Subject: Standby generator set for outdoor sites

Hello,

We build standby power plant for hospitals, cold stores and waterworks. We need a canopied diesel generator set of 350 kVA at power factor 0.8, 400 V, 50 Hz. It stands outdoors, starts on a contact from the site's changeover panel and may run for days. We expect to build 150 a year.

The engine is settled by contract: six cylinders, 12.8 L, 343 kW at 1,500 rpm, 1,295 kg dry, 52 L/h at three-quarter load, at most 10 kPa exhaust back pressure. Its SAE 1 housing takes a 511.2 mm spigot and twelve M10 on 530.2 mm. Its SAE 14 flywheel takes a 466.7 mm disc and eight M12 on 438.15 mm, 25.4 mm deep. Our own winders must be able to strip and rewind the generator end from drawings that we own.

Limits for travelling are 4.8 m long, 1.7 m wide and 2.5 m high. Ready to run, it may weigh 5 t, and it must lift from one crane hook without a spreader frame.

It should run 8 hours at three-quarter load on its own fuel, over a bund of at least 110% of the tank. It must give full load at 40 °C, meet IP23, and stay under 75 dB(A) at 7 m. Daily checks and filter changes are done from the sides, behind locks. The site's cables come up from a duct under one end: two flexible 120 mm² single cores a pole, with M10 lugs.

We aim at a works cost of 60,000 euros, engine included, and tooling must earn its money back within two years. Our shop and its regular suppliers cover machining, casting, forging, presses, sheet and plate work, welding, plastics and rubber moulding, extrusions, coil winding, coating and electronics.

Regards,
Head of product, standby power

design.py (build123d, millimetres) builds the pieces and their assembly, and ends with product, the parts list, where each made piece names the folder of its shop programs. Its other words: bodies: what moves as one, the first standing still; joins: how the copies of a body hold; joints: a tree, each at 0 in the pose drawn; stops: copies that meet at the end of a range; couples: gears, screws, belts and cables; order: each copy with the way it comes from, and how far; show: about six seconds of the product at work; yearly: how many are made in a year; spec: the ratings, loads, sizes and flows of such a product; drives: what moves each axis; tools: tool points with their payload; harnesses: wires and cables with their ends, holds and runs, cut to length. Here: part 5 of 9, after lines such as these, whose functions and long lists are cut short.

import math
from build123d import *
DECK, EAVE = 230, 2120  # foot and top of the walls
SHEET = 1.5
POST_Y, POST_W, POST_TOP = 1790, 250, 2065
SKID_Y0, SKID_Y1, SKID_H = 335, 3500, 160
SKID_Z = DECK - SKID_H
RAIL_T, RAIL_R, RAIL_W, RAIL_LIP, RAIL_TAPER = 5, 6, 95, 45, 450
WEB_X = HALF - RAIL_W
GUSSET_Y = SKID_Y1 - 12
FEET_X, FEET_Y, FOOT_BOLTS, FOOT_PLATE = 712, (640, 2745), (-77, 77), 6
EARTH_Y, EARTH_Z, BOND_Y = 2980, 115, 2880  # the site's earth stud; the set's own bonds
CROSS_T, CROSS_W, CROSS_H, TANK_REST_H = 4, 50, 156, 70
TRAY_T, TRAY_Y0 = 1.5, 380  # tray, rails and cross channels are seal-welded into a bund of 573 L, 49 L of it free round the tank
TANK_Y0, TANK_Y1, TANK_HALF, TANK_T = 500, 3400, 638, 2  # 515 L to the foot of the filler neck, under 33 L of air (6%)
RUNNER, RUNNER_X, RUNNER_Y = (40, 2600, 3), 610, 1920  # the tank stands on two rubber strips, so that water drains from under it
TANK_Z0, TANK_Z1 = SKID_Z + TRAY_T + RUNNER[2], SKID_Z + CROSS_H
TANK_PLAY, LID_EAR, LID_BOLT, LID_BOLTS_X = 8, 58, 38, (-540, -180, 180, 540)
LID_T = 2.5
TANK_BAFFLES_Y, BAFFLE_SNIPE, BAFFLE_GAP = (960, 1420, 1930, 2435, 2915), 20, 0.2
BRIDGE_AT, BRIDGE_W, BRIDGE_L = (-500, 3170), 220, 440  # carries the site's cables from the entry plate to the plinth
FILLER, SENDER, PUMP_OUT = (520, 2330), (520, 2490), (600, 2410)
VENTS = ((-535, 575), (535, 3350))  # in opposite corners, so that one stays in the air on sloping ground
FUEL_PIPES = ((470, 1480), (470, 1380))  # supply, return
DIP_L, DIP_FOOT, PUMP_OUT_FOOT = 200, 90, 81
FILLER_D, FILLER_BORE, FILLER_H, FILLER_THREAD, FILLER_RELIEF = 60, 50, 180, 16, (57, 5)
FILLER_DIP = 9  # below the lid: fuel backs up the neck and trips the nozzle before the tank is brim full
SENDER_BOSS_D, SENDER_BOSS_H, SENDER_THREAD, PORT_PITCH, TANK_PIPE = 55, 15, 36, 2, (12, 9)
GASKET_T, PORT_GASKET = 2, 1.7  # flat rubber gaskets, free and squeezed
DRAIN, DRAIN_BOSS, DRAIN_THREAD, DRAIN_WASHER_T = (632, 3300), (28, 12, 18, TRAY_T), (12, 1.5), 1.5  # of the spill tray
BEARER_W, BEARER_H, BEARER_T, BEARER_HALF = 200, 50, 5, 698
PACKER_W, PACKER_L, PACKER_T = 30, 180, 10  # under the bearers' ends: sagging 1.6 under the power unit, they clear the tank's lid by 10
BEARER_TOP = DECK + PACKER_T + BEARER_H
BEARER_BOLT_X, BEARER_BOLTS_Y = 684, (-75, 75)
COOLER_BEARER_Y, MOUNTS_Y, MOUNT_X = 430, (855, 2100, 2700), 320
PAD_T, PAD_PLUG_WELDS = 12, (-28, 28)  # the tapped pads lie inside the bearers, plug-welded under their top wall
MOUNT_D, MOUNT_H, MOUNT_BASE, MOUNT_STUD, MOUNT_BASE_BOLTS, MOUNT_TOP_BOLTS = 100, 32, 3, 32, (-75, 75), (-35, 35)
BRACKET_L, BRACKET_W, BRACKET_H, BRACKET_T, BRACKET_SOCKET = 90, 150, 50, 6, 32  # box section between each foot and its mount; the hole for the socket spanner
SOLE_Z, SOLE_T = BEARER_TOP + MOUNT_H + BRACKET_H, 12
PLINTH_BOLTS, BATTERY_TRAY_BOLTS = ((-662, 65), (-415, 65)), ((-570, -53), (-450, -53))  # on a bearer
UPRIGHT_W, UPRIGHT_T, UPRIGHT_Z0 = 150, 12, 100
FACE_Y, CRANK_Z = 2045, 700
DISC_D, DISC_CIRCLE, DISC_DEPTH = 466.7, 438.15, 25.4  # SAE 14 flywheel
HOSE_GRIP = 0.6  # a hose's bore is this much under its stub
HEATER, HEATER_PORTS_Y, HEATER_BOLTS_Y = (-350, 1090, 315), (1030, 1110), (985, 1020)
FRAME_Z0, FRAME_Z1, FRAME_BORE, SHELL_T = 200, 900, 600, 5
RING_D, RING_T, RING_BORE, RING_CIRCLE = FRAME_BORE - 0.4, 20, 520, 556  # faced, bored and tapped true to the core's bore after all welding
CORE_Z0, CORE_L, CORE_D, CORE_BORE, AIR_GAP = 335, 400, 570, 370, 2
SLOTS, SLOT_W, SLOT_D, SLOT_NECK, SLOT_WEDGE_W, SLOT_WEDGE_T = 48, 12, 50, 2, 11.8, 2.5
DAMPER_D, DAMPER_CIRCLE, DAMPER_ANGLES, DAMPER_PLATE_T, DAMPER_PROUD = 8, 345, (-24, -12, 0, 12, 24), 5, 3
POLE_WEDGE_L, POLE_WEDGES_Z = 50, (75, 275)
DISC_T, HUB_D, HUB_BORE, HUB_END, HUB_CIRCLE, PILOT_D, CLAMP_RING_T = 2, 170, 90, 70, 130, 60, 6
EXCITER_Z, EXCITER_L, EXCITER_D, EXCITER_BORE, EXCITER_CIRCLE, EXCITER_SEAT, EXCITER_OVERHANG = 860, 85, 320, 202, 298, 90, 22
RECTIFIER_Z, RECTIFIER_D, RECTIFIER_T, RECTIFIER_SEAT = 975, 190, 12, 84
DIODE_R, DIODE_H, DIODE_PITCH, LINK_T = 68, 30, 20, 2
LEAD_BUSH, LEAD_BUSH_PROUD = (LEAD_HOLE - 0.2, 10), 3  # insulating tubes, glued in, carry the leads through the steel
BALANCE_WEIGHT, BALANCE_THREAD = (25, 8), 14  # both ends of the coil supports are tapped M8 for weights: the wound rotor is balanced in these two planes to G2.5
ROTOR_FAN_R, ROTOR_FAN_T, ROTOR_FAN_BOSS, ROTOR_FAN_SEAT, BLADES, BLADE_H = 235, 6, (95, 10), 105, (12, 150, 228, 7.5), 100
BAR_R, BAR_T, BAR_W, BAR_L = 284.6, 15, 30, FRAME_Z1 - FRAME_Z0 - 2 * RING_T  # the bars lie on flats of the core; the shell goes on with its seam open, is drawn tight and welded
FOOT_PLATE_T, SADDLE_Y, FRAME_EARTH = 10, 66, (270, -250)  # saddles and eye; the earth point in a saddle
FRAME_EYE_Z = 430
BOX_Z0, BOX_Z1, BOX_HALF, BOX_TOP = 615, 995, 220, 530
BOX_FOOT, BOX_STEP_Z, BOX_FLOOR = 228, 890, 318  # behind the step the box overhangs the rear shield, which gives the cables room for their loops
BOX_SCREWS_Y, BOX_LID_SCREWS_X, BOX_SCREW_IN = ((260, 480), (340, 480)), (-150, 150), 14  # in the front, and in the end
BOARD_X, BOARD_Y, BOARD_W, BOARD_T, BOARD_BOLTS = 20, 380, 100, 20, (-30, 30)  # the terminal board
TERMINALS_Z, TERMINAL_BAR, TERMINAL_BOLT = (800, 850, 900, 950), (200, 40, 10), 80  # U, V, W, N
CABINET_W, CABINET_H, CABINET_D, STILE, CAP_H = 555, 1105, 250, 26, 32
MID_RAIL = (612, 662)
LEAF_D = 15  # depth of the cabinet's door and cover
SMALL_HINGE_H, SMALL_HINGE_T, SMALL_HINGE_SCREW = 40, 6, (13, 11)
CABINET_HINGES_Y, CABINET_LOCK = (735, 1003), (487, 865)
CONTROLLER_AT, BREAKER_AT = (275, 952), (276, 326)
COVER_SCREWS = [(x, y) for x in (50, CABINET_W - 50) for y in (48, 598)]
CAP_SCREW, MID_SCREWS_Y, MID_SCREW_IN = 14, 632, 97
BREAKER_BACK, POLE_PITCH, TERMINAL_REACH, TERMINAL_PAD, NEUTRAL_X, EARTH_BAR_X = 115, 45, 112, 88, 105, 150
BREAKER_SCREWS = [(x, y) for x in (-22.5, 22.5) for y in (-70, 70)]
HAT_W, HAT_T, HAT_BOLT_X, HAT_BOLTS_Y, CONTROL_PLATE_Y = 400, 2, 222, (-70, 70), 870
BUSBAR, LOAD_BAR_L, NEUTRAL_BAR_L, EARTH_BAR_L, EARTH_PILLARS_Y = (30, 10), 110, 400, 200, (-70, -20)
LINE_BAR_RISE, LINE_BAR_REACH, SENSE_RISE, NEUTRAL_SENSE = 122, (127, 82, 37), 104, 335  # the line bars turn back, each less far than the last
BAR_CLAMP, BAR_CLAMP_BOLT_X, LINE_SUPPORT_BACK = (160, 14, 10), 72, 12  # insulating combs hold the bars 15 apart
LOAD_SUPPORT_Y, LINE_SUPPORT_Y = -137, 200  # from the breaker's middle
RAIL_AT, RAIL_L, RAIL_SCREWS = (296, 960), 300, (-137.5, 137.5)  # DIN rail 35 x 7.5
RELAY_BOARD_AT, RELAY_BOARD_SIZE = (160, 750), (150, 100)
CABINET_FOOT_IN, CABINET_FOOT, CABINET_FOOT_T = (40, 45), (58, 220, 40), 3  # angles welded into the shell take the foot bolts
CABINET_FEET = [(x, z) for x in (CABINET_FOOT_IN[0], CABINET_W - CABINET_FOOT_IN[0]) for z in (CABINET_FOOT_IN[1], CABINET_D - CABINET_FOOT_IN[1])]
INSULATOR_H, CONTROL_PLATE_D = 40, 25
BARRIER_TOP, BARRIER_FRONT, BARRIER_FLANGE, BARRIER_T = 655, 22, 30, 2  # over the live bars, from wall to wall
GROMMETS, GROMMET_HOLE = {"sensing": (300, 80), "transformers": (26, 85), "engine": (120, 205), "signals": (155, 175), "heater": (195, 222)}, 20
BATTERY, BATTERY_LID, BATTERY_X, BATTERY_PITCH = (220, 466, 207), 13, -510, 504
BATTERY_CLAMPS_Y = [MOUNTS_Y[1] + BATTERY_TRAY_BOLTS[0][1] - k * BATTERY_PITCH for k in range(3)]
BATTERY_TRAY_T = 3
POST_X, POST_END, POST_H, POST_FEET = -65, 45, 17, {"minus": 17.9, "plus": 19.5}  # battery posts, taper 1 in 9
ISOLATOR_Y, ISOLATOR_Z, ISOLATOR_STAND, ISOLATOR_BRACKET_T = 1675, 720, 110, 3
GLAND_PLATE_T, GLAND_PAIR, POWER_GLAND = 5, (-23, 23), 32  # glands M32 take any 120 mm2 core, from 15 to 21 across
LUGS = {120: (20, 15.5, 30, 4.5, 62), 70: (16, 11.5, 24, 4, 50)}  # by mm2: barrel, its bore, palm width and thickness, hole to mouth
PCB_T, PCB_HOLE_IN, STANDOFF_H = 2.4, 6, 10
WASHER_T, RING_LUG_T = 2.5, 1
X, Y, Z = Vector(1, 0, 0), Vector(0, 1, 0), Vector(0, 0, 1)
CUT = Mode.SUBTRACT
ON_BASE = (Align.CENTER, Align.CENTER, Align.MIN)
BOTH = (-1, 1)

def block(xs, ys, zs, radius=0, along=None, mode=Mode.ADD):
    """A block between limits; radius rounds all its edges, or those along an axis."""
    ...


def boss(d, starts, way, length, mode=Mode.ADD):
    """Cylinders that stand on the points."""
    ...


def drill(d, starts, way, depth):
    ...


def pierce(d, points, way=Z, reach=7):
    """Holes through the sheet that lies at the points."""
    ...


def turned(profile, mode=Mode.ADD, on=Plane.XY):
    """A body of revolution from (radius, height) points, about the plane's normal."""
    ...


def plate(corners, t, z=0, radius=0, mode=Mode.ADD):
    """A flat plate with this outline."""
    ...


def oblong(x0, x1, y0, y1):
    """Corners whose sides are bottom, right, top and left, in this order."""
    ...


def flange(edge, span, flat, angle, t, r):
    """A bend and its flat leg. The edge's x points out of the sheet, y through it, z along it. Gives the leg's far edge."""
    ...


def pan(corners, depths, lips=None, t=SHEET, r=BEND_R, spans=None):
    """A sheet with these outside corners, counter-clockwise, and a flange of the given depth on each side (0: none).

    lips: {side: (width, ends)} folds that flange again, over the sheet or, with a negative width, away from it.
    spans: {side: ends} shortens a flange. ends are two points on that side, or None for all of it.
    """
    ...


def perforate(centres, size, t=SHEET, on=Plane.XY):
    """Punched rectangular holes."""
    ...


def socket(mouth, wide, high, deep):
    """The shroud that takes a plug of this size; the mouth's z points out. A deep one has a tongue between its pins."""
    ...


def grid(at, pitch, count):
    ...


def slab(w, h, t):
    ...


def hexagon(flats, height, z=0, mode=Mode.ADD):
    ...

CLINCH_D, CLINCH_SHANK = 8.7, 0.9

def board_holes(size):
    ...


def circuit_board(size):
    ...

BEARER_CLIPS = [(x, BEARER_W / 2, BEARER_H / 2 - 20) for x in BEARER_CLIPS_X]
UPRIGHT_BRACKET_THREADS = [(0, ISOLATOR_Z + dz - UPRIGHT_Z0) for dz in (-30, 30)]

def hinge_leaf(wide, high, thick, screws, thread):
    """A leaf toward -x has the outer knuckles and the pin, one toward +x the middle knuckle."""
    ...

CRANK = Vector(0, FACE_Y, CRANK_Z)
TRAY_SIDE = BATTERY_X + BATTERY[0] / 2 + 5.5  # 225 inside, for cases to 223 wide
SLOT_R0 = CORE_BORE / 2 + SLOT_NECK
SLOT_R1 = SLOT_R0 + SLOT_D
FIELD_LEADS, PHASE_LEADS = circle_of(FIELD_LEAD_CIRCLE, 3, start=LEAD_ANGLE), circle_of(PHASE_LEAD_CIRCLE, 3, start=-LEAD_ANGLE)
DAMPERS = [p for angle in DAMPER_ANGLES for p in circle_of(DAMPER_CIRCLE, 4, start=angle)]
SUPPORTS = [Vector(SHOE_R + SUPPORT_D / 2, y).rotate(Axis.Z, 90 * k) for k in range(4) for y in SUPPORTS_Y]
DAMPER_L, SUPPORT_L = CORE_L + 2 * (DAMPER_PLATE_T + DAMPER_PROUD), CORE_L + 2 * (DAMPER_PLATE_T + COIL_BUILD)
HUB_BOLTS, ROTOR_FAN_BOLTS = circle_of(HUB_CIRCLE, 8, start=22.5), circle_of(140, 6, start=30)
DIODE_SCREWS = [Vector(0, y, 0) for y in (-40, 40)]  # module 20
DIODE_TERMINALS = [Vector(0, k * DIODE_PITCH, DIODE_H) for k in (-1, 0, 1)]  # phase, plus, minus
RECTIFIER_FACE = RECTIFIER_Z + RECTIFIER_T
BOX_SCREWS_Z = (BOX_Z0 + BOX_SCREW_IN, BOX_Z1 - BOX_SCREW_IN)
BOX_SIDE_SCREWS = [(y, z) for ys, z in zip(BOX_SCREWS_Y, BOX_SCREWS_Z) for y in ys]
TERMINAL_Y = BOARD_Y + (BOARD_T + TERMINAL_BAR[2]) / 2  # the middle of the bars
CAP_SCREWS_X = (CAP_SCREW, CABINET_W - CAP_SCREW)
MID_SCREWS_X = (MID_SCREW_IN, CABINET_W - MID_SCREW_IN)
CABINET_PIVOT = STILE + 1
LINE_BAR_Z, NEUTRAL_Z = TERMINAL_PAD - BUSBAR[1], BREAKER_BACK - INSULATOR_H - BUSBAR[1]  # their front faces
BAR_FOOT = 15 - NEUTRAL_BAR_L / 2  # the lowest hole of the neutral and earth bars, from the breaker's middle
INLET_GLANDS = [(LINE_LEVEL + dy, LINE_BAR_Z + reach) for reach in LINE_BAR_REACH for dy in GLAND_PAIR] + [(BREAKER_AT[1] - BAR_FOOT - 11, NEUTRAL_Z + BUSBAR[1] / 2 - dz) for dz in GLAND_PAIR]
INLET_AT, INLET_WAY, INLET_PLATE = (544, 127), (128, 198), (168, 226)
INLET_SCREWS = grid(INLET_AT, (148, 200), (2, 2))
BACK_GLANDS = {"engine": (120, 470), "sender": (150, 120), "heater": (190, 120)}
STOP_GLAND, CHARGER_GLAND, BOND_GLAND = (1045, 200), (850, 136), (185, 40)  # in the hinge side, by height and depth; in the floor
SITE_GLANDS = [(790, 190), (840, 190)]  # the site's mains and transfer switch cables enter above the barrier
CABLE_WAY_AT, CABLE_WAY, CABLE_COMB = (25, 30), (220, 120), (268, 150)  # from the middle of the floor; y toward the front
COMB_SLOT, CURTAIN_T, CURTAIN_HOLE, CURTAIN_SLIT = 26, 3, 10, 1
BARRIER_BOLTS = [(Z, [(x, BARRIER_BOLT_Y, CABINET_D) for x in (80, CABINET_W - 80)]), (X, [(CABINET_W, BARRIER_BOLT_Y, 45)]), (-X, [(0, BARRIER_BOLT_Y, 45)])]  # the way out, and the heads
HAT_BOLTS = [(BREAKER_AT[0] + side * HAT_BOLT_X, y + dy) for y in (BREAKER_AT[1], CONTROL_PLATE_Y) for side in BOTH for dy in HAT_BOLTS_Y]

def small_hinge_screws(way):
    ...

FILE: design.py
def make_cabinet_shell():
    """Back, sides and stiles, built on the back: its x runs against the cabinet's."""
    with BuildPart() as part:
        pan(oblong(-CABINET_W, 0, 2 * SHEET, CABINET_H - 2 * SHEET), (0, CABINET_D, 0, CABINET_D), {1: (STILE, None), 3: (STILE, None)}, r=2 * SHEET)
        pierce(3.8, [(-x, y, z) for x in CAP_SCREWS_X for y, z in ((CAP_SCREW, 0), (CABINET_H - CAP_SCREW, 0), (CABINET_H - CAP_SCREW, CABINET_D))])
        pierce(5.5, [(-x, y, CABINET_D) for x in CAP_SCREWS_X for y in (CAP_SCREW, MID_SCREWS_Y)])
        pierce(4.5, [(-CABINET_PIVOT - dx, y + dy, CABINET_D) for y in CABINET_HINGES_Y for dx, dy in small_hinge_screws(-1)])
        pierce(9, [(-x, y) for x, y in HAT_BOLTS])
        for way, heads in BARRIER_BOLTS:
            pierce(9, [(-x, y, CABINET_D - z) for x, y, z in heads], way)
        perforate([INLET_AT], INLET_WAY, on=Plane((SHEET - CABINET_W, 0, CABINET_D), Y, -X))
        pierce(CLINCH_D, [(-CABINET_W, y, CABINET_D - z) for y, z in INLET_SCREWS], X)
        pierce(16.3, [(0, y, CABINET_D - z) for y, z in (STOP_GLAND, CHARGER_GLAND)], X)  # gland hole M16
        pierce(16.3, [(-CABINET_W, y, CABINET_D - z) for y, z in SITE_GLANDS], X)
        for cable, (x, y) in BACK_GLANDS.items():
            pierce(20.3 if cable == "engine" else 16.3, [(-x, y)])
    return part.part


def make_cabinet_foot():
    wide, long, high = CABINET_FOOT
    with BuildPart() as part:
        pan(oblong(SHEET, wide, -long / 2, long / 2), (0, 0, 0, high), t=CABINET_FOOT_T)
        pierce(9, [(x, z - CABINET_D / 2) for x, z in CABINET_FEET[:2]])
    return part.part


def make_cabinet_top():
    """Built on its outer face, about its middle."""
    x, y = CABINET_W / 2 + SHEET + 0.5, CABINET_D / 2 + SHEET
    with BuildPart() as part:
        pan(oblong(-x, x, -y, y), [CAP_H] * 4, r=SHEET)
        pierce(5.5, [(u - CABINET_W / 2, end * y, CAP_SCREW) for u in CAP_SCREWS_X for end in BOTH], Y)
    return part.part


COMB_SCREWS = grid(CABLE_WAY_AT, (CABLE_WAY[0] + 24, CABLE_WAY[1] - 30), (2, 2))
LOAD_CORES = [  # two to each bar, under lugs that lie back to back on it; the front one comes first
    [(BREAKER_AT[0] + x - CABINET_W / 2, (CABINET_D - BUSBAR[1]) / 2 - face - side * (BUSBAR[1] + LUGS[120][0]) / 2) for side in BOTH]
    for x, face in [*((k * POLE_PITCH, LINE_BAR_Z) for k in (-1, 0, 1)), (NEUTRAL_X, NEUTRAL_Z)]
]


def make_cabinet_floor():
    with BuildPart() as part:
        add(make_cabinet_top())
        pierce(9, [(x - CABINET_W / 2, z - CABINET_D / 2) for x, z in CABINET_FEET])
        pierce(CLINCH_D, COMB_SCREWS)
        pierce(POWER_GLAND + 0.3, [BOND_GLAND])
        perforate([CABLE_WAY_AT], CABLE_WAY)
    return part.part


def slotted_to_rear(size, slot, t):
    """A plate over the cable way, with a slot from each pole's front core to its rear edge."""
    with BuildSketch() as outline:
        with Locations(CABLE_WAY_AT):
            RectangleRounded(*size, 5)
        with Locations(*[front for front, _ in LOAD_CORES]):
            Rectangle(slot, size[1], align=(Align.CENTER, Align.MAX), mode=CUT)
    extrude(outline.sketch, t)


def make_cable_comb():
    """Aluminium, so that no steel passes between the poles."""
    with BuildPart() as part:
        slotted_to_rear(CABLE_COMB, COMB_SLOT, GLAND_PLATE_T)
        pierce(COMB_SLOT, [front for front, _ in LOAD_CORES])
        pierce(6.6, COMB_SCREWS)
    return part.part


def make_cable_curtain():
    """Bonded on the comb: its slits close behind the cores, and keep them off the metal and fingers off the bars."""
    with BuildPart() as part:
        slotted_to_rear((CABLE_WAY[0], CABLE_COMB[1]), CURTAIN_SLIT, CURTAIN_T)
        pierce(CURTAIN_HOLE, [core for pole in LOAD_CORES for core in pole])
    return part.part


def make_inlet_plate():
    """x is up, y into the cabinet's depth."""
    with BuildPart() as part:
        with BuildSketch(), Locations(INLET_AT):
            RectangleRounded(*INLET_PLATE, 5)
        extrude(amount=GLAND_PLATE_T)
        pierce(6.6, INLET_SCREWS)
        pierce(POWER_GLAND, INLET_GLANDS)
    return part.part


def make_cover_cleat():
    """Lies behind the stiles; the origin is amid its row of screws."""
    middle, up = CABINET_W / 2, COVER_SCREWS[0][1] - CAP_SCREW
    with BuildPart() as part:
        plate(oblong(5 - middle, middle - 5, -10, up + 12), SHEET)
        pierce(3.8, [(x - middle, 0) for x in CAP_SCREWS_X + MID_SCREWS_X])
        pierce(CLINCH_D, [(x - middle, up) for x, _ in COVER_SCREWS[::2]])
    return part.part


def make_mid_rail():
    """The door shuts against its lip."""
    with BuildPart() as part:
        pan(oblong(STILE + 0.5, CABINET_W - STILE - 0.5, *MID_RAIL), (0, 0, LEAF_D + SHEET, 0), {2: (-12, None)}, r=SHEET)
        pierce(5.5, [(x, MID_SCREWS_Y) for x in MID_SCREWS_X])
    return part.part


def make_breaker_cover():
    with BuildPart() as part:
        x0, x1 = STILE + 2, CABINET_W - STILE - 2
        plate(oblong(x0, x1, CAP_H + 2, MID_RAIL[0] - 2), SHEET, radius=2)
        pierce(6.6, COVER_SCREWS)
        perforate([BREAKER_AT], (70, 96))
    return part.part


def make_cabinet_door():
    with BuildPart() as part:
        pan(oblong(STILE + 2, CABINET_W - STILE - 2, MID_RAIL[1] + 2, CABINET_H - CAP_H - 3), [LEAF_D] * 4, r=SHEET)
        pierce(4.5, [(CABINET_PIVOT + dx, y + dy) for y in CABINET_HINGES_Y for dx, dy in small_hinge_screws(1)])
        pierce(22.5, [CABINET_LOCK])
        perforate([CONTROLLER_AT], (220, 160))
    return part.part


def make_cabinet_hinge_frame_leaf():
    return hinge_leaf(-20, SMALL_HINGE_H, SMALL_HINGE_T, small_hinge_screws(-1), 4)


def make_cabinet_hinge_door_leaf():
    return hinge_leaf(20, SMALL_HINGE_H, SMALL_HINGE_T, small_hinge_screws(1), 4)


def make_lock_barrel():
    with BuildPart() as part:
        turned([(5.05, -4), (12, -4), (14, 0), (11, 0), (11, LEAF_D + SHEET - 0.1), (5.05, LEAF_D + SHEET - 0.1)])
    return part.part


def make_lock_nut():
    with BuildPart() as part:
        hexagon(27, 5)
        Hole(11)
    return part.part


def make_lock_knob():
    with BuildPart() as part:
        boss(24, [(0, 0, -4.1)], -Z, 12)
        block((-16, 30), (-4, 4), (-30, -10), 3)
        boss(10, [(0, 0, -5)], Z, LEAF_D + SHEET + 5)
    return part.part


def make_lock_tongue():
    with BuildPart() as part:
        plate(oblong(-10, 54, -10, 10), 3, LEAF_D + SHEET, 5)
    return part.part


def make_lock_keeper():
    return slab(LEAF_D, 30, LEAF_D)


CONTROLLER_SOCKETS = {"control": ((-25, 52, 45), 14), "volts": ((-25, 0, 45), 7), "amps": ((-25, -52, 45), 4)}  # pluggable terminals 5.08


def make_controller():
    with BuildPart() as part:
        plate(oblong(-123, 123, -90, 90), 12, -12, 16)
        chamfer(part.edges().group_by(Axis.Z)[0], 4)
        block((-109.5, 109.5), (-79.5, 79.5), (0, 36))
        block((-88, 52), (2, 66), (-12, -10.5), mode=CUT)
        boss(17, [(x, -56, -12) for x, _ in grid((2, 0), (34, 0), (6, 1))], -Z, 1.5)
        boss(13, [(x, -18, -12) for x in (-83, 87)], -Z, 1.5)  # transfer keys; this breaker is closed by hand
        block((-84, -44), (6, 50), (-12, -9.5), mode=CUT)  # pocket for the lamps' labels
        boss(11, [(87 + x, 36 + y, -12) for x, y in ((0, 0), (-16, 0), (16, 0), (0, -16), (0, 16))], -Z, 1.5)
        for mouth, poles in CONTROLLER_SOCKETS.values():
            socket(Plane(mouth), 5.08 * poles, 15, 8)
    return part.part


def make_controller_display():
    return slab(82, 44, 1)


def make_controller_clip():
    return slab(12, 60, 20)


def hat(low, high, deep):
    pan(oblong(-HAT_W / 2, HAT_W / 2, low, high), (0, deep, 0, deep), {1: (-42, None), 3: (-42, None)}, HAT_T)
    pierce(9, [(side * HAT_BOLT_X, y, deep) for side in BOTH for y in HAT_BOLTS_Y])


NEUTRAL_SEATS, EARTH_SEATS = [(NEUTRAL_X, y) for y in HAT_BOLTS_Y], [(EARTH_BAR_X, y) for y in EARTH_PILLARS_Y]
BAR_CLAMP_BOLTS = [(side * BAR_CLAMP_BOLT_X, 0) for side in BOTH]


def make_breaker_bracket():
    with BuildPart() as part:
        hat(LOAD_SUPPORT_Y - 11, 100, CABINET_D - SHEET - BREAKER_BACK)
        pierce(6.6, BREAKER_SCREWS + [(x, LOAD_SUPPORT_Y) for x, _ in BAR_CLAMP_BOLTS])
        pierce(9, NEUTRAL_SEATS + EARTH_SEATS)
    return part.part


CONTROL_PLATE_AT = Vector(BREAKER_AT[0], CONTROL_PLATE_Y)
RAIL_THREADS = [Vector(RAIL_AT) + X * x - CONTROL_PLATE_AT for x in RAIL_SCREWS]


def make_control_plate():
    with BuildPart() as part:
        hat(-190, 190, CONTROL_PLATE_D)
        pierce(5, RAIL_THREADS)
        pierce(7.1, [Vector(RELAY_BOARD_AT) + p - CONTROL_PLATE_AT for p in board_holes(RELAY_BOARD_SIZE)])
    return part.part


ON_BARRIER = Plane((0, BARRIER_TOP, 0), X, -Y)


def make_bar_barrier():
    """Parts the live bars from what lies behind the cabinet's door. Built on its top face: y runs into the cabinet, z down."""
    with BuildPart() as part:
        pan(oblong(SHEET, CABINET_W - SHEET, BARRIER_FRONT, CABINET_D - SHEET), [BARRIER_FLANGE] * 4, t=BARRIER_T)
        pierce(GROMMET_HOLE, GROMMETS.values())
        for way, heads in BARRIER_BOLTS:
            pierce(9, [ON_BARRIER.to_local_coords(Vector(p)) for p in heads], Vector(way.X, way.Z))
    return part.part


def make_relay_board():
    return circuit_board(RELAY_BOARD_SIZE)


RAIL_H = 7.5


def make_din_rail():
    half = [(13.5, 0), (13.5, RAIL_H - 1), (17.5, RAIL_H - 1), (17.5, RAIL_H), (12.5, RAIL_H), (12.5, 1)]
    with BuildPart() as part:
        with BuildSketch(Plane.YZ):
            Polygon(*half, *[(-y, z) for y, z in reversed(half)], align=None)
        extrude(amount=RAIL_L / 2, both=True)
        with BuildSketch(), GridLocations(25, 0, RAIL_L // 25, 1):
            SlotOverall(15, 5.3)
        extrude(amount=1, mode=CUT)
    return part.part


# Devices on the rail: width, height, depth; poles at top and bottom, their pitch, and the depths of their rows of terminals
DEVICES = {"End stop": (8, 44, 30, 0, 0, ()), "Charger": (54, 90, 100, 3, 7.5, (80,)), "Terminal block": (18, 70, 44, 3, 6, (14, 30)),
           "Mains breaker": (36, 90, 44, 2, 18, (22,)), "Sensing breaker": (72, 90, 44, 4, 18, (22,)), "Transfer terminals": (24, 70, 44, 4, 6, (22,)),
           "Shorting terminals": (48, 70, 44, 6, 8, (22,)), "Earth terminal": (8, 70, 44, 1, 8, (22,))}


def make_device(name):
    """The origin is on the rail's lips."""
    wide, high, deep, poles, pitch, rows = DEVICES[name]
    across = (0.1 - wide / 2, wide / 2 - 0.1)
    with BuildPart() as part:
        block(across, (-high / 2, high / 2), (-5, deep), 2, Axis.X)
        block(across, (-17.65, 17.65), (-1.15, 0), mode=CUT)  # DIN foot
        block(across, (-16.5, 16.5), (-5, 0), mode=CUT)
        if "breaker" in name:
            block(across, (-22.5, 22.5), (deep, 64))
            block((5 - wide / 2, wide / 2 - 5), (2, 10), (62, 74), 2, Axis.X)
        if name == "Shorting terminals":  # a slide over the poles of each transformer
            for x, _ in grid((0, 0), (2 * pitch, 0), (poles // 2, 1)):
                block((x - pitch + 2, x + pitch - 2), (-16, -8), (deep, deep + 5), 1, Axis.X)
        for k, row in enumerate(rows):
            xs = [x for x, _ in grid((0, 0), (pitch, 0), (poles, 1))]
            for end in BOTH:
                drill(min(pitch - 1.5, 7), [(x, end * high / 2, row) for x in xs], -Y * end, 8)
                drill(min(pitch - 1.5, 7), [(x, end * (high / 2 - 8 - 10 * k), deep) for x in xs], -Z, 5)
    return part.part


BREAKER_TERMINALS = [Vector(k * POLE_PITCH, end * TERMINAL_REACH, TERMINAL_PAD) for end in BOTH for k in (-1, 0, 1)]
TOGGLE_PIVOT, TOGGLE_THROW = Vector(0, 0, 30), 30


def make_breaker():
    with BuildPart() as part:
        block((-70, 70), (-127.5, 127.5), (12, BREAKER_BACK), 4, Axis.Z)
        block((-34, 34), (-47, 47), (-2, 12), 2, Axis.Z)
        block((-11, 11), (-20, 20), (-2, 42), mode=CUT)
        boss(6, [TOGGLE_PIVOT - X * 11], X, 22)
        with Locations(*[(p.X, p.Y, 0) for p in BREAKER_TERMINALS]):
            Box(32, 34, TERMINAL_PAD, align=ON_BASE, mode=CUT)
        drill(10, BREAKER_TERMINALS, Z, 20)
        drill(6, [(*p, BREAKER_BACK) for p in BREAKER_SCREWS], -Z, 14)
    return part.part


def make_breaker_toggle():
    with BuildPart() as part:
        block((-10.9, 10.9), (-6, 6), (-52, 7), 3, Axis.X)
        pierce(6.1, [(0, 0, 0)], X, 11)
    return part.part


def busbar(length, holes, ends=(0, 1)):
    """bar end 30: hole 11, 15 from each end."""
    with BuildPart() as part:
        block((-BUSBAR[0] / 2, BUSBAR[0] / 2), (-15, length - 15), (0, BUSBAR[1]))
        drill(11, [(0, end * (length - 30)) for end in ends], Z, BUSBAR[1])
        for d, y in holes:
            drill(d, [(0, y)], Z, BUSBAR[1])
    return part.part


def make_line_bar(pole):
    """Rises from the breaker and turns back to its pair of lugs."""
    wide, t = BUSBAR
    with BuildPart() as part:
        block((-wide / 2, wide / 2), (-15, LINE_BAR_RISE - t), (0, t))
        flange(Plane((0, LINE_BAR_RISE - t, 0), Y, X), (-wide / 2, wide / 2), LINE_BAR_REACH[pole] + 15 - 2 * t, 90, t, t)
        drill(11, [(0, 0)], Z, t)
        drill(5, [(0, SENSE_RISE)], Z, t)
        drill(11, [(0, LINE_BAR_RISE, LINE_BAR_REACH[pole])], Y, t)
    return part.part


def make_load_bar():
    return busbar(LOAD_BAR_L, [(11, LOAD_BAR_L - 60)])


def make_neutral_bar():
    return busbar(NEUTRAL_BAR_L, [(11, 30), (5, NEUTRAL_SENSE), *[(9, y - BAR_FOOT) for y in HAT_BOLTS_Y]])


def make_earth_bar():
    return busbar(EARTH_BAR_L, [(11, 30), (11, 70), *[(9, y - BAR_FOOT) for y in EARTH_PILLARS_Y]], ends=(0,))


def make_earth_link():
    """Earths the star point."""
    return busbar(EARTH_BAR_X - NEUTRAL_X + 30, [])


def make_earth_pillar():
    with BuildPart() as part:
        hexagon(17, INSULATOR_H)
        Hole(4)
    return part.part


def make_insulator():
    with BuildPart() as part:
        turned([(0, 0), (15, 0), (15, 12), (19, 15), (19, 25), (15, 28), (15, INSULATOR_H), (0, INSULATOR_H)])
        drill(8, [(0, 0, 0)], Z, 16)
        drill(8, [(0, 0, INSULATOR_H)], -Z, 16)
    return part.part


def make_bar_support(back):
    """A comb behind the three bars, whose front faces lie at z = 0; its teeth stop short of them, so that the clamp presses the bars."""
    long, wide, _ = BAR_CLAMP
    with BuildPart() as part:
        block((-long / 2, long / 2), (-wide / 2, wide / 2), (0.2, BUSBAR[1] + back))
        with GridLocations(POLE_PITCH, 0, 3, 1):
            Box(BUSBAR[0] + 0.4, wide, BUSBAR[1], align=ON_BASE, mode=CUT)
        drill(6.6, BAR_CLAMP_BOLTS, Z, BUSBAR[1] + back)
    return part.part


def make_bar_clamp():
    with BuildPart() as part:
        Box(*BAR_CLAMP, align=ON_BASE)
        drill(6, BAR_CLAMP_BOLTS, Z, BAR_CLAMP[2])
    return part.part


def make_current_transformer():
    with BuildPart() as part:
        block((-25, 25), (-15, 15), (-32, 38), 4)
        block((-15.5, 15.5), (-15, 15), (0, BUSBAR[1] + 1), mode=CUT)  # CT window
    return part.part


# Batteries


def make_battery():
    w, l, h = BATTERY[0] / 2, BATTERY[1] / 2, BATTERY[2]
    with BuildPart() as part:
        block((-w + 1, w - 1), (-l, l), (4, h - BATTERY_LID), 8, Axis.Z)
        block((-w, w), (-l - 1, l + 1), (h - BATTERY_LID, h), 9, Axis.Z)  # flat, sealed lid
        fillet(part.edges().group_by(Axis.Z)[-1], 3)
        block((-85, 85), (-l - 9, l + 9), (0, 10))
        for end, d in zip(BOTH, POST_FEET.values()):
            with Locations((POST_X, end * (l - POST_END), h)):
                Cone(d / 2, d / 2 - POST_H / 18, POST_H, align=ON_BASE)
    return part.part


BATTERY_BOLTS_X = [x - BATTERY_X for x, _ in BATTERY_TRAY_BOLTS]
TRAY_FRONT_BOLTS_Y = MOUNTS_Y[0] + BATTERY_TRAY_BOLTS[0][1]
TRAY_CLIPS = [(TRAY_SIDE - BATTERY_X, y, 34) for y in BATTERY_CLAMPS_Y[:2]]


def make_battery_tray():
    half = TRAY_SIDE - BATTERY_X
    with BuildPart() as part:
        pan(oblong(-half, half, TRAY_FRONT_BOLTS_Y - 25, BATTERY_CLAMPS_Y[0] + 30), (0, 45, 0, 45), t=BATTERY_TRAY_T)
        pierce(9, [(x, y) for x in BATTERY_BOLTS_X for y in (TRAY_FRONT_BOLTS_Y, *BATTERY_CLAMPS_Y)])
        pierce(9, [(half, y, HEATER[2] - BEARER_TOP) for y in HEATER_BOLTS_Y], X)
        pierce(5, TRAY_CLIPS, X)
    return part.part


def make_battery_clamp():
    with BuildPart() as part:
        block((-80, 80), (-10, 10), (0, 10))
        block((-80, 80), (-18, 18), (10, 16))
        drill(9, [(x, 0) for x in BATTERY_BOLTS_X], Z, 16)
    return part.part


CLAMP_MOUTH, CLAMP_BOLT = Vector(42, 0, 9), Vector(-21, 5.5, 9)


def make_post_clamp(pole):
    """The origin is at the post's foot; the cable is crimped into the barrel along x."""
    d = POST_FEET[pole]
    with BuildPart() as part:
        boss(28, [(0, 0, 1)], Z, POST_H - 1)
        block((CLAMP_BOLT.X - 7, 0), (-CLAMP_BOLT.Y, CLAMP_BOLT.Y), (2, POST_H - 1))
        boss(15, [CLAMP_MOUTH], -X, CLAMP_MOUTH.X)
        Cone(d / 2, d / 2 - POST_H / 18, POST_H, align=ON_BASE, mode=CUT)
        block((CLAMP_BOLT.X - 7, 0), (-1.5, 1.5), (0, POST_H), mode=CUT)
        drill(6.6, [CLAMP_BOLT], -Y, 2 * CLAMP_BOLT.Y)
    return part.part


def make_post_cover():
    """Open below; it snaps over the barrel."""
    with BuildPart() as part:
        plate([(-32, -18), (14, -18), (34, -10), (34, 10), (14, 18), (-32, 18)], 22, 0.5, 5)
        fillet(part.edges().group_by(Axis.Z)[-1], 4)
        plate([(-30, -16), (13, -16), (26, -10), (26, 10), (13, 16), (-30, 16)], 19, 0, 3, CUT)
        drill(15 - HOSE_GRIP, [CLAMP_MOUTH], -X, 20)
        block((20, 40), (-6, 6), (0, CLAMP_MOUTH.Z), mode=CUT)
    return part.part


ISOLATOR_BOLTS, ISOLATOR_STUDS = [(0, y) for y in (-38, 38)], [Vector(x, 0, 50) for x in (-17, 17)]
ISOLATOR_FEET = [(POST_Y - ISOLATOR_Y, z + UPRIGHT_Z0 - ISOLATOR_Z, ISOLATOR_STAND) for _, z in UPRIGHT_BRACKET_THREADS]
FUSE_BOX, FUSE_BOX_AT, FUSE_BOX_SCREWS = (32, 44, 30), 60, [(0, y) for y in (-42, 42)]  # the charger's fuses, beside the isolator
FUSE_POLES, FUSE_TERMINAL_Z, FUSE_BOX_FOOT = (-7, 7), 20, 4
FUSE_BOX_THREADS = [(FUSE_BOX_AT, y) for _, y in FUSE_BOX_SCREWS]


def make_isolator_bracket():
    """Built on the face toward the engine; x runs toward the portal."""
    with BuildPart() as part:
        pan(oblong(-45, POST_Y - ISOLATOR_Y - 25, -55, 55), (0, ISOLATOR_STAND, 0, 0), {1: (-45, None)}, ISOLATOR_BRACKET_T)
        pierce(25, [(0, 0)])
        perforate([(-25, 0)], (50, 25), ISOLATOR_BRACKET_T)
        pierce(6.6, ISOLATOR_BOLTS)
        pierce(5, FUSE_BOX_THREADS)
        pierce(9, ISOLATOR_FEET)
    return part.part


def make_isolator():
    with BuildPart() as part:
        plate(oblong(-30, 30, -47, 47), 10, radius=12)
        boss(58, [(0, 0, 0)], Z, ISOLATOR_STUDS[0].Z)
        boss(24, [(0, 0, 0)], -Z, 18)
        boss(10, ISOLATOR_STUDS, Z, 18)
        block((-5, 6), (-26, 26), (ISOLATOR_STUDS[0].Z, ISOLATOR_STUDS[0].Z + 4))  # parts the lugs and keeps them from turning
        drill(12.1, [(0, 0, -18)], Z, 30)
        drill(6, ISOLATOR_BOLTS, Z, 10)
    return part.part


def make_isolator_key():
    with BuildPart() as part:
        boss(12, [(0, 0, 11.9)], -Z, 32)
        boss(24, [(0, 0, -18.1)], -Z, 10)
        block((-5, 5), (-30, 30), (-46, -24), 4)
    return part.part


def make_fuse_box():
    wide, high, deep = FUSE_BOX
    with BuildPart() as part:
        plate(oblong(-wide / 2, wide / 2, FUSE_BOX_SCREWS[0][1] - 8, FUSE_BOX_SCREWS[1][1] + 8), FUSE_BOX_FOOT, radius=6)
        block((-wide / 2, wide / 2), (-high / 2, high / 2), (0, deep), 3, Axis.Z)
        pierce(5.5, FUSE_BOX_SCREWS)
        for end in BOTH:
            drill(5, [(x, end * high / 2, FUSE_TERMINAL_Z) for x in FUSE_POLES], -Y * end, 8)
    return part.part


# Assembly: each module places its copies and gives its steps, in the order of fitting

places, fittings, joins, joints, stops, bodies = {}, {}, [], [], [], {"frame": []}
HANDS = {-1: "left", 1: "right"}


def put(piece, *where):
    """Places copies of a piece, and gives their names."""
    spots = places.setdefault(piece, [])
    spots += [at.location if isinstance(at, Plane) else at for at in where]
    return [f"{piece}-{n + 1}" for n in range(len(spots) - len(where), len(spots))]


def put_on(piece, points, way):
    return put(piece, *[Plane(Vector(p), z_dir=way) for p in points])


def step(copies, way=None, travel=60, then=()):
    """The copies come from way; then: the further moves, outward, by which they get there."""
    if then:
        return [{"put": copies, "path": [list(move) for move in (way * travel, *then)]}]
    return [{"put": copies, "from": list(way), "travel": travel} if way else {"put": copies}]


def singly(steps):
    return [s | {"put": [copy]} for s in steps for copy in s["put"]]


def in_place(copies, how):
    return [{"put": copies, "in_place": how}]


def group(name, steps, way=None, travel=60, then=()):
    return [{"group": name, "steps": steps}] + step(["@" + name], way, travel, then)


def join(kind, copies, *others):
    joins.extend([a, b, kind] for a in copies for other in others for b in other)
    return copies


def members(steps):
    return [copy for s in steps for copy in (members(s["steps"]) if "group" in s else s["put"]) if copy[0] != "@"]


def screwed(piece, points, way, travel=35, then=()):
    """Screws or nuts that bear at the points, with their heads toward way."""
    return step(put_on(piece, points, way), way, travel, then)


def bolted(d, length, points, way, grip, bolt_then=(), nut_then=(), nut="Locking nut"):
    """The set shakes, so nuts have a nylon insert; hot joints take all-metal locking nuts, and those that carry current a conical washer."""
    nuts = [Vector(p) - way * grip for p in points]
    return screwed(f"Bolt M{d}x{length}", points, way, length + 2, bolt_then) + screwed(f"{nut} M{d}", nuts, -way, length - grip + 2, nut_then)


def weld_nuts(points, way, onto, then=()):
    return step(join("weld", put_on("Weld nut M8", points, way), onto), way, 12, then)


def clinch_nuts(points, way, into, then=()):
    """The points lie on the face of the sheet that the nuts stand on, toward way."""
    return step(join("press", put_on("Clinch nut M6", points, way), into), way, 8, then)


def on(frame, points, z=0):
    """Points of a frame, in the product's coordinates."""
    return [frame.from_local_coords(Vector(p) + Z * z) for p in points]


def moved(frame, x=0, y=0, z=0):
    return Plane(frame.from_local_coords((x, y, z)), frame.x_dir, frame.z_dir)


def frame_of(copy):
    piece, _, number = copy.rpartition("-")
    return Plane(places[piece][int(number) - 1])


def power_joint(d, length, point, way, grip, bolt_then=(), nut_then=()):
    """Bolt, conical washer and nut through lugs and bars; the head bears at the point."""
    back = point - way * grip
    steps = screwed(f"Bolt M{d}x{length}", [point], way, length + 2, bolt_then) + screwed(f"Conical washer M{d}", [back], -way, length - grip + 2, nut_then)
    return steps + screwed(f"Nut M{d}", [back - way * WASHER_T], -way, length - grip, nut_then)


def lug(name, section, stud, point, face, out, then=()):
    """A lug that lies on a face, its cable leaving toward out."""
    fittings[name] = put(f"Lug {section} M{stud}", Plane(Vector(point), out, face))[0]
    return step([fittings[name]], face, 20, then)


def ring_lug(name, point, face, out):
    return step(fitted("Ring lug M10", {name: Plane(point, out, face)}), face, 20)


def lug_pair(name, stud, middle, face, out, then=(), **ways):
    """Two lugs back to back on a bar."""
    half, palm = BUSBAR[1] / 2, LUGS[120][3]
    steps = [s for k, side in enumerate(BOTH) for s in lug(f"{name}{k + 1}", 120, stud, middle + face * side * half, face * side, out, then)]
    return steps + power_joint(stud, 35 + 5 * (stud > 10), middle + face * (half + palm), face, 2 * (half + palm), **ways)


def fitted(piece, frames):
    """Places named fittings of the wiring."""
    fittings.update(zip(frames, put(piece, *frames.values())))
    return [fittings[name] for name in frames]


def tie_mounts(frame, face, onto, spots, then=()):
    """spots: {name: (place in the frame, the way of the bundle)}; face: the way off the piece."""
    return step(join("glue", fitted("Tie mount", {name: Plane(frame.from_local_coords(p), along, face) for name, (p, along) in spots.items()}), onto), face, 10, then)


def cable_clips(name, piece, points, face, toward, screw="Screw M5x10"):
    clips = fitted(piece, {f"{name} {k + 1}": Plane(Vector(p), toward, face) for k, p in enumerate(points)})
    return step(clips, face, 15) + screwed(screw, [Vector(p) + face * 2 for p in points], face, 15)


def mounted_board(piece, size, frame, sheet):
    """A circuit board on clinched standoffs; the frame lies on the sheet's far face. Gives the steps of the standoffs, and those of the board."""
    way, holes = frame.z_dir, board_holes(size)
    board = step(put(piece, moved(frame, z=STANDOFF_H)), way, 30) + screwed("Screw M4x10", on(frame, holes, STANDOFF_H + PCB_T), way)
    return step(join("press", put_on("Standoff M4x10", on(frame, holes), way), sheet), -way, 15), board


def hinge(name, parent, at, axis, copies, **more):
    bodies[name] = copies
    joints.append({"name": name, "type": "hinge", "on": parent, "moves": name, "at": list(at), "axis": list(axis), **more})

def skid_steps():
    tray = put("Spill tray", Pos(0, TRAY_Y0, SKID_Z))
    crosses = put("Front cross channel", Plane((0, TRAY_Y0, SKID_Z), X, -Y)) + put("Cross channel", Plane((0, TANK_Y1 + TANK_PLAY, SKID_Z), -X, Y))
    drain = Plane((*DRAIN, SKID_Z - DRAIN_BOSS[1]), z_dir=-Z)
    steps = step(tray) + step(join("weld", put("Drain boss", moved(drain, z=-DRAIN_BOSS[1])), tray), -Z) + step(join("weld", crosses, tray), Z)
    for side, hand in HANDS.items():
        rail = put(f"Rail {hand}", Plane((side * WEB_X, 0, SKID_Z), Y * side, X * side))
        steps += step(join("weld", rail, tray, crosses), X * side)
        for piece, y, end, travel in (("Foot gusset", FEET_Y[0], -1, 800), ("Foot gusset", FEET_Y[1], 1, 800), ("Rail gusset", GUSSET_Y, 1, 200)):
            web = put(piece, Plane((side * (WEB_X + RAIL_T), y + side * RAIL_T / 2, SKID_Z + RAIL_T), X * side, -Y * side))
            steps += step(join("weld", web, rail), Y * end, travel)
        steps += step(join("weld", put("Rail end", Plane((side * WEB_X, SKID_Y0 + (side - 1) * RAIL_T / 2, SKID_Z), X * side, -Y * side)), rail), -Y)
        steps += step(put("Foot", *[Pos(side * FEET_X, y) for y in FEET_Y]), -Z)
        steps += bolted(12, 30, [(side * FEET_X, y + dy, SKID_Z + RAIL_T) for y in FEET_Y for dy in FOOT_BOLTS], Z, RAIL_T + FOOT_PLATE)
    steps += step(join("weld", put("Tank rest", Plane((0, TANK_Y0 - TANK_PLAY, SKID_Z), X, -Y)), ["Rail left-1", "Rail right-1"]), Z, 100)
    steps += step(join("glue", put("Tank runner", *[Pos(side * RUNNER_X, RUNNER_Y, SKID_Z + TRAY_T) for side in BOTH]), tray), Z, 170)
    steps += step(put("Drain washer", drain), -Z) + step(put("Drain plug", moved(drain, z=DRAIN_WASHER_T)), -Z)
    return steps + bolted(12, 50, [(WEB_X, EARTH_Y, EARTH_Z)], -X, RAIL_T, nut="Nut")


def tank_steps():
    top = TANK_Z1 + LID_T
    tub, lid = put("Tank tub", Pos(0, TANK_Y0, TANK_Z0)), put("Tank lid", Pos(0, TANK_Y0, TANK_Z1))
    ends = put("Tank end", *[Plane((0, y, TANK_Z0), -X, Y) for y in (TANK_Y0, TANK_Y1 - TANK_T)])
    baffles = put("Tank baffle", *[Plane((0, y, TANK_Z0), -X, Y) for y in TANK_BAFFLES_Y])
    ports = put("Filler neck", Pos(*FILLER, TANK_Z1 - FILLER_DIP)) + put("Sender boss", Pos(*SENDER, top)) + put("Cable bridge", Plane((*BRIDGE_AT, BEARER_TOP), X, -Z))
    bosses = put("Pipe boss", *[Pos(*p, top) for p in (*VENTS, *FUEL_PIPES, PUMP_OUT)])
    pipes = put("Vent pipe", *[Plane((*p, TANK_Z1), X * side, Z) for p, side in zip(VENTS, BOTH)]) + put("Dip pipe", *[Pos(*p, DIP_FOOT) for p in FUEL_PIPES], Pos(*PUMP_OUT, PUMP_OUT_FOOT))
    tank = step(tub) + step(join("weld", ends + baffles, tub), Z, 170) + step(join("weld", lid, tub, ends, baffles), Z) + step(join("weld", ports + bosses, lid), Z)
    for copy, seat in zip(pipes, bosses):
        tank += step(join("weld", [copy], [seat]), Z, 160)
    for piece, gasket, port, seat, travel in (("Filler cap", "Filler gasket", FILLER, TANK_Z1 - FILLER_DIP + FILLER_H, 60), ("Level sender", "Sender gasket", SENDER, top + SENDER_BOSS_H, 170)):
        tank += step(put(gasket, Pos(*port, seat)), Z) + step(put(piece, Pos(*port, seat + PORT_GASKET)), Z, travel)
    cap = join("clamp", put("Pipe cap", Pos(*PUMP_OUT, PUMP_OUT_FOOT + DIP_L)), pipes[-1:])
    tank += step(cap, Z) + in_place(join("clamp", put("Hose clip 19", Pos(*PUMP_OUT, PUMP_OUT_FOOT + DIP_L - 14)), cap), "opened")
    steps = group("tank", tank, Z, 200)
    for y, end in zip((TANK_Y0 - LID_BOLT, TANK_Y1 + LID_BOLT), BOTH):
        steps += bolted(10, 25, [(x, y, top) for x in LID_BOLTS_X], Z, LID_T + CROSS_T, nut_then=[Y * end * 65, Z * 100])
    return steps


UNDER_LIP = [-Z * RAIL_LIP]


def packed_bearer(y):
    """Gives a bearer, and the steps that weld its packers on."""
    bearer = put("Bearer", Pos(0, y, BEARER_TOP - BEARER_H / 2))
    return bearer, step(bearer) + step(join("weld", put("Bearer packer", *[Pos(side * BEARER_BOLT_X, y, DECK) for side in BOTH]), bearer), -Z)


def bearer_bolts(ys):
    rows = [[(side * BEARER_BOLT_X, y + dy, DECK - RAIL_T) for y in ys for dy in BEARER_BOLTS_Y] for side in BOTH]
    return [s for row in rows for s in bolted(12, 40, row, -Z, RAIL_T + PACKER_T + BEARER_T, UNDER_LIP)]


def mount_steps():
    steps, seats = [], [Vector(side * MOUNT_X, y, BEARER_TOP) for y in MOUNTS_Y for side in BOTH]
    for k, (y, fixings) in enumerate(zip(MOUNTS_Y, (BATTERY_TRAY_BOLTS, BATTERY_TRAY_BOLTS + PLINTH_BOLTS, PLINTH_BOLTS))):
        bearer, packed = packed_bearer(y)
        for side in BOTH:
            packed += step(join("weld", put("Mount pad", Pos(side * MOUNT_X, y, BEARER_TOP - BEARER_T - PAD_T)), bearer), X * side, 450)
        nuts = put("Rivet nut M8", *[Pos(x, y + dy, BEARER_TOP) for x, dy in fixings])
        steps += group(f"bearer {k + 1}", packed + step(join("crimp", nuts, bearer), Z), Z)
    steps += cable_clips("sender clip", "Cable clip 6", on(frame_of("Bearer-2"), BEARER_CLIPS), Y, -Z)
    steps += bearer_bolts(MOUNTS_Y) + step(put("Mount", *map(Pos, seats)), Z)
    steps += screwed("Bolt M12x20", [p + (0, dy, MOUNT_BASE) for p in seats for dy in MOUNT_BASE_BOLTS], Z)
    steps += step(put("Mount bracket", *[Pos(p + Z * (MOUNT_H + BRACKET_H / 2)) for p in seats]), Z)
    return steps + screwed("Locking nut M12", [p + Z * (MOUNT_H + BRACKET_T) for p in seats], Z, BRACKET_H)


ALTERNATOR = Plane(CRANK, -X, Y)


def on_poles(count, z):
    """Frames whose z is a pole's axis."""
    ways = [X.rotate(Axis.Z, 360 * k / count) for k in range(count)]
    return [ALTERNATOR.location * Plane((0, 0, z), Z.cross(way), way).location for way in ways]


def stator_steps():
    at, foot = ALTERNATOR.location, MOUNTS_Y[2]
    core, shell = put("Stator core", at), put("Frame shell", at)
    bars = put("Frame bar", *[at * Rot(Z=30 + 60 * k) * Pos(BAR_R + BAR_T / 2, 0, FRAME_Z0 + RING_T) for k in range(6)])
    steps = step(core) + step(join("weld", bars, core), Y, 550) + step(join("weld", shell, bars), Y, 720)
    for z, end in zip((FRAME_Z0, FRAME_Z1), BOTH):
        steps += step(join("weld", put("Frame ring", Plane(CRANK + Y * z, X * end, -Y * end)), shell), Y * end)
    saddles = put("Foot saddle", *[Plane((0, foot + dy + side * FOOT_PLATE_T / 2, CRANK_Z), X * side, -Y * side) for side in BOTH for dy in (-SADDLE_Y, SADDLE_Y)])
    steps += step(join("weld", saddles, shell), -Z, 200) + step(join("weld", put("Foot sole", Pos(0, foot, SOLE_Z)), saddles), -Z)
    tops = put("Frame eye", at * Pos(0, 0, FRAME_EYE_Z)) + put("Box floor", at * Pos(0, 0, BOX_STEP_Z - SHEET))
    front, end = join("weld", put("Box front", at * Pos(0, 0, BOX_Z0)), shell), join("weld", put("Box end", at * Pos(0, 0, BOX_Z1) * Rot(Y=180)), tops[1:])
    steps += step(join("weld", tops, shell), Z, 100)
    for name, sheet, ys, z, inward in zip(("box front", "box end"), (front, end), BOX_SCREWS_Y, BOX_SCREWS_Z, (Y, -Y)):  # their nuts are pressed in first
        nuts = clinch_nuts([CRANK + (x, z, BOX_TOP - SHEET) for x in BOX_LID_SCREWS_X], -Z, sheet, [inward * 40])
        nuts += [s for side in BOTH for s in clinch_nuts([CRANK + (side * (BOX_HALF - 2 * SHEET), z, y) for y in ys], -X * side, sheet, [inward * 40])]
        steps += group(name, step(sheet) + nuts, Z, 100)
    slots = on_poles(SLOTS, CORE_Z0 + CORE_L / 2)
    liners = join("glue", put("Slot liner", *[slot * Pos(0, 0, SLOT_R1) * Rot(Y=180) for slot in slots]), core)
    winding = join("glue", put("Stator winding", at), liners)
    auxiliary = join("glue", put("Auxiliary winding", at), winding)
    wedges = join("glue", put("Slot wedge", *[slot * Pos(0, 0, SLOT_R0) for slot in slots]), core)
    steps += step(join("clamp", put("Window edging", at), shell), Z, 100)
    return steps + step(liners, Y, 600) + in_place(winding, "wound") + in_place(auxiliary, "wound") + step(wedges, Y, 600)


def pole_steps(core):
    """The damper cage is welded before the coils are wound; the impregnating resin bonds coils, supports and wedges."""
    at, middle = ALTERNATOR.location, CORE_Z0 + CORE_L / 2
    plates = put("Damper plate", at * Pos(0, 0, CORE_Z0 - DAMPER_PLATE_T), at * Pos(0, 0, CORE_Z0 + CORE_L))
    steps = step(core) + step(plates[:1], -Y) + step(plates[1:], Y) + step(join("weld", put_on("Damper bar", on(ALTERNATOR, DAMPERS, middle), Y), plates), Y, DAMPER_L)
    steps += in_place(join("glue", put("Field coil", *on_poles(4, middle)), core), "wound")
    steps += step(join("glue", put_on("Coil support", on(ALTERNATOR, SUPPORTS, middle), Y), core), Y, SUPPORT_L)
    for z, end in zip(POLE_WEDGES_Z, BOTH):
        steps += step(join("glue", put("Pole wedge", *[at * Rot(Z=90 * k) * Pos(0, 0, CORE_Z0 + z) for k in range(4)]), core), Y * end, 180)
    return steps


DIODES = [Plane(ALTERNATOR.location * Rot(Z=120 * k) * Pos(DIODE_R, 0, RECTIFIER_FACE)) for k in range(3)]


def rectifier_steps(disc):
    """All heads are hexagons: a spanner reaches them through the shield's windows, and diodes and varistors leave that way."""
    links = moved(ALTERNATOR, z=RECTIFIER_FACE + DIODE_H)
    steps = step(disc) + step(join("glue", put_on("Lead bush", on(ALTERNATOR, PHASE_LEADS, RECTIFIER_Z - LEAD_BUSH_PROUD), Y), disc), Y)
    steps += step(put("Diode module", *DIODES), Y) + screwed("Bolt M6x16", [p for d in DIODES for p in on(d, DIODE_SCREWS, 4)], Y)
    steps += step(put("Plus ring", links) + put("Minus ring", links), Y) + step(put("Varistor", *[moved(d, z=DIODE_H + LINK_T) for d in DIODES]), Y)
    return steps + screwed("Bolt M5x10", [p for d in DIODES for p in on(d, DIODE_TERMINALS[1:], LINK_T + 1) + on(d, DIODE_TERMINALS[:1], RING_LUG_T)], Y)


def rotor_steps():
    at = ALTERNATOR.location
    shaft, core, armature, disc, hub = (put(piece, at) for piece in ("Shaft", "Rotor core", "Exciter armature", "Rectifier disc", "Hub"))
    exciter = step(armature) + in_place(join("glue", put("Exciter winding", at), armature), "wound")
    exciter += step(join("glue", put_on("Field lead tube", on(ALTERNATOR, FIELD_LEADS[:2], EXCITER_Z - LEAD_BUSH_PROUD), Y), armature), Y, 140)
    fan = step(hub) + step(put("Rotor fan", at), Y) + screwed("Bolt M10x30", on(ALTERNATOR, ROTOR_FAN_BOLTS, HUB_END + ROTOR_FAN_BOSS[1]), Y)
    join("press", core + armature + disc + hub, shaft)
    steps = step(shaft) + group("poles", pole_steps(core), Y, 850) + group("armature", exciter, Y, 275) + group("rectifier", rectifier_steps(disc), Y, 140)
    for end, support in zip(BOTH, (SUPPORTS[4], SUPPORTS[10])):
        seat = ALTERNATOR.from_local_coords(support + Z * (CORE_Z0 + (CORE_L + end * SUPPORT_L) / 2))
        steps += screwed("Balance weight", [seat], Y * end) + screwed("Bolt M8x20", [seat + Y * end * BALANCE_WEIGHT[1]], Y * end)
    steps += step(put("Key", at), ALTERNATOR.x_dir) + group("hub", fan, -Y, 220)
    for k in (1, 0):
        steps += step(put("Coupling disc", at * Pos(0, 0, k * DISC_T - DISC_DEPTH)), -Y)
    return steps + step(put("Clamp ring", at * Pos(0, 0, -DISC_DEPTH - CLAMP_RING_T)), -Y) + screwed("Bolt M16x35", on(ALTERNATOR, HUB_BOLTS, -DISC_DEPTH - CLAMP_RING_T), -Y, 45)


PHASES = "UVWN"
CORES = [phase + k for phase in PHASES for k in "12"]  # two cables to each
BOX_SENSE = on(ALTERNATOR, [(BOARD_X, TERMINAL_Y + TERMINAL_BAR[2] / 2, z) for z in TERMINALS_Z])


def box_side_steps(piece, side, t):
    outside = BOX_HALF - SHEET + t
    frame = Plane(CRANK + X * (side * (outside - t / 2) + t / 2), Z, -X)
    return step(put(piece, frame), X * side) + screwed("Serrated screw", [CRANK + (side * outside, z, y) for y, z in BOX_SIDE_SCREWS], X * side)
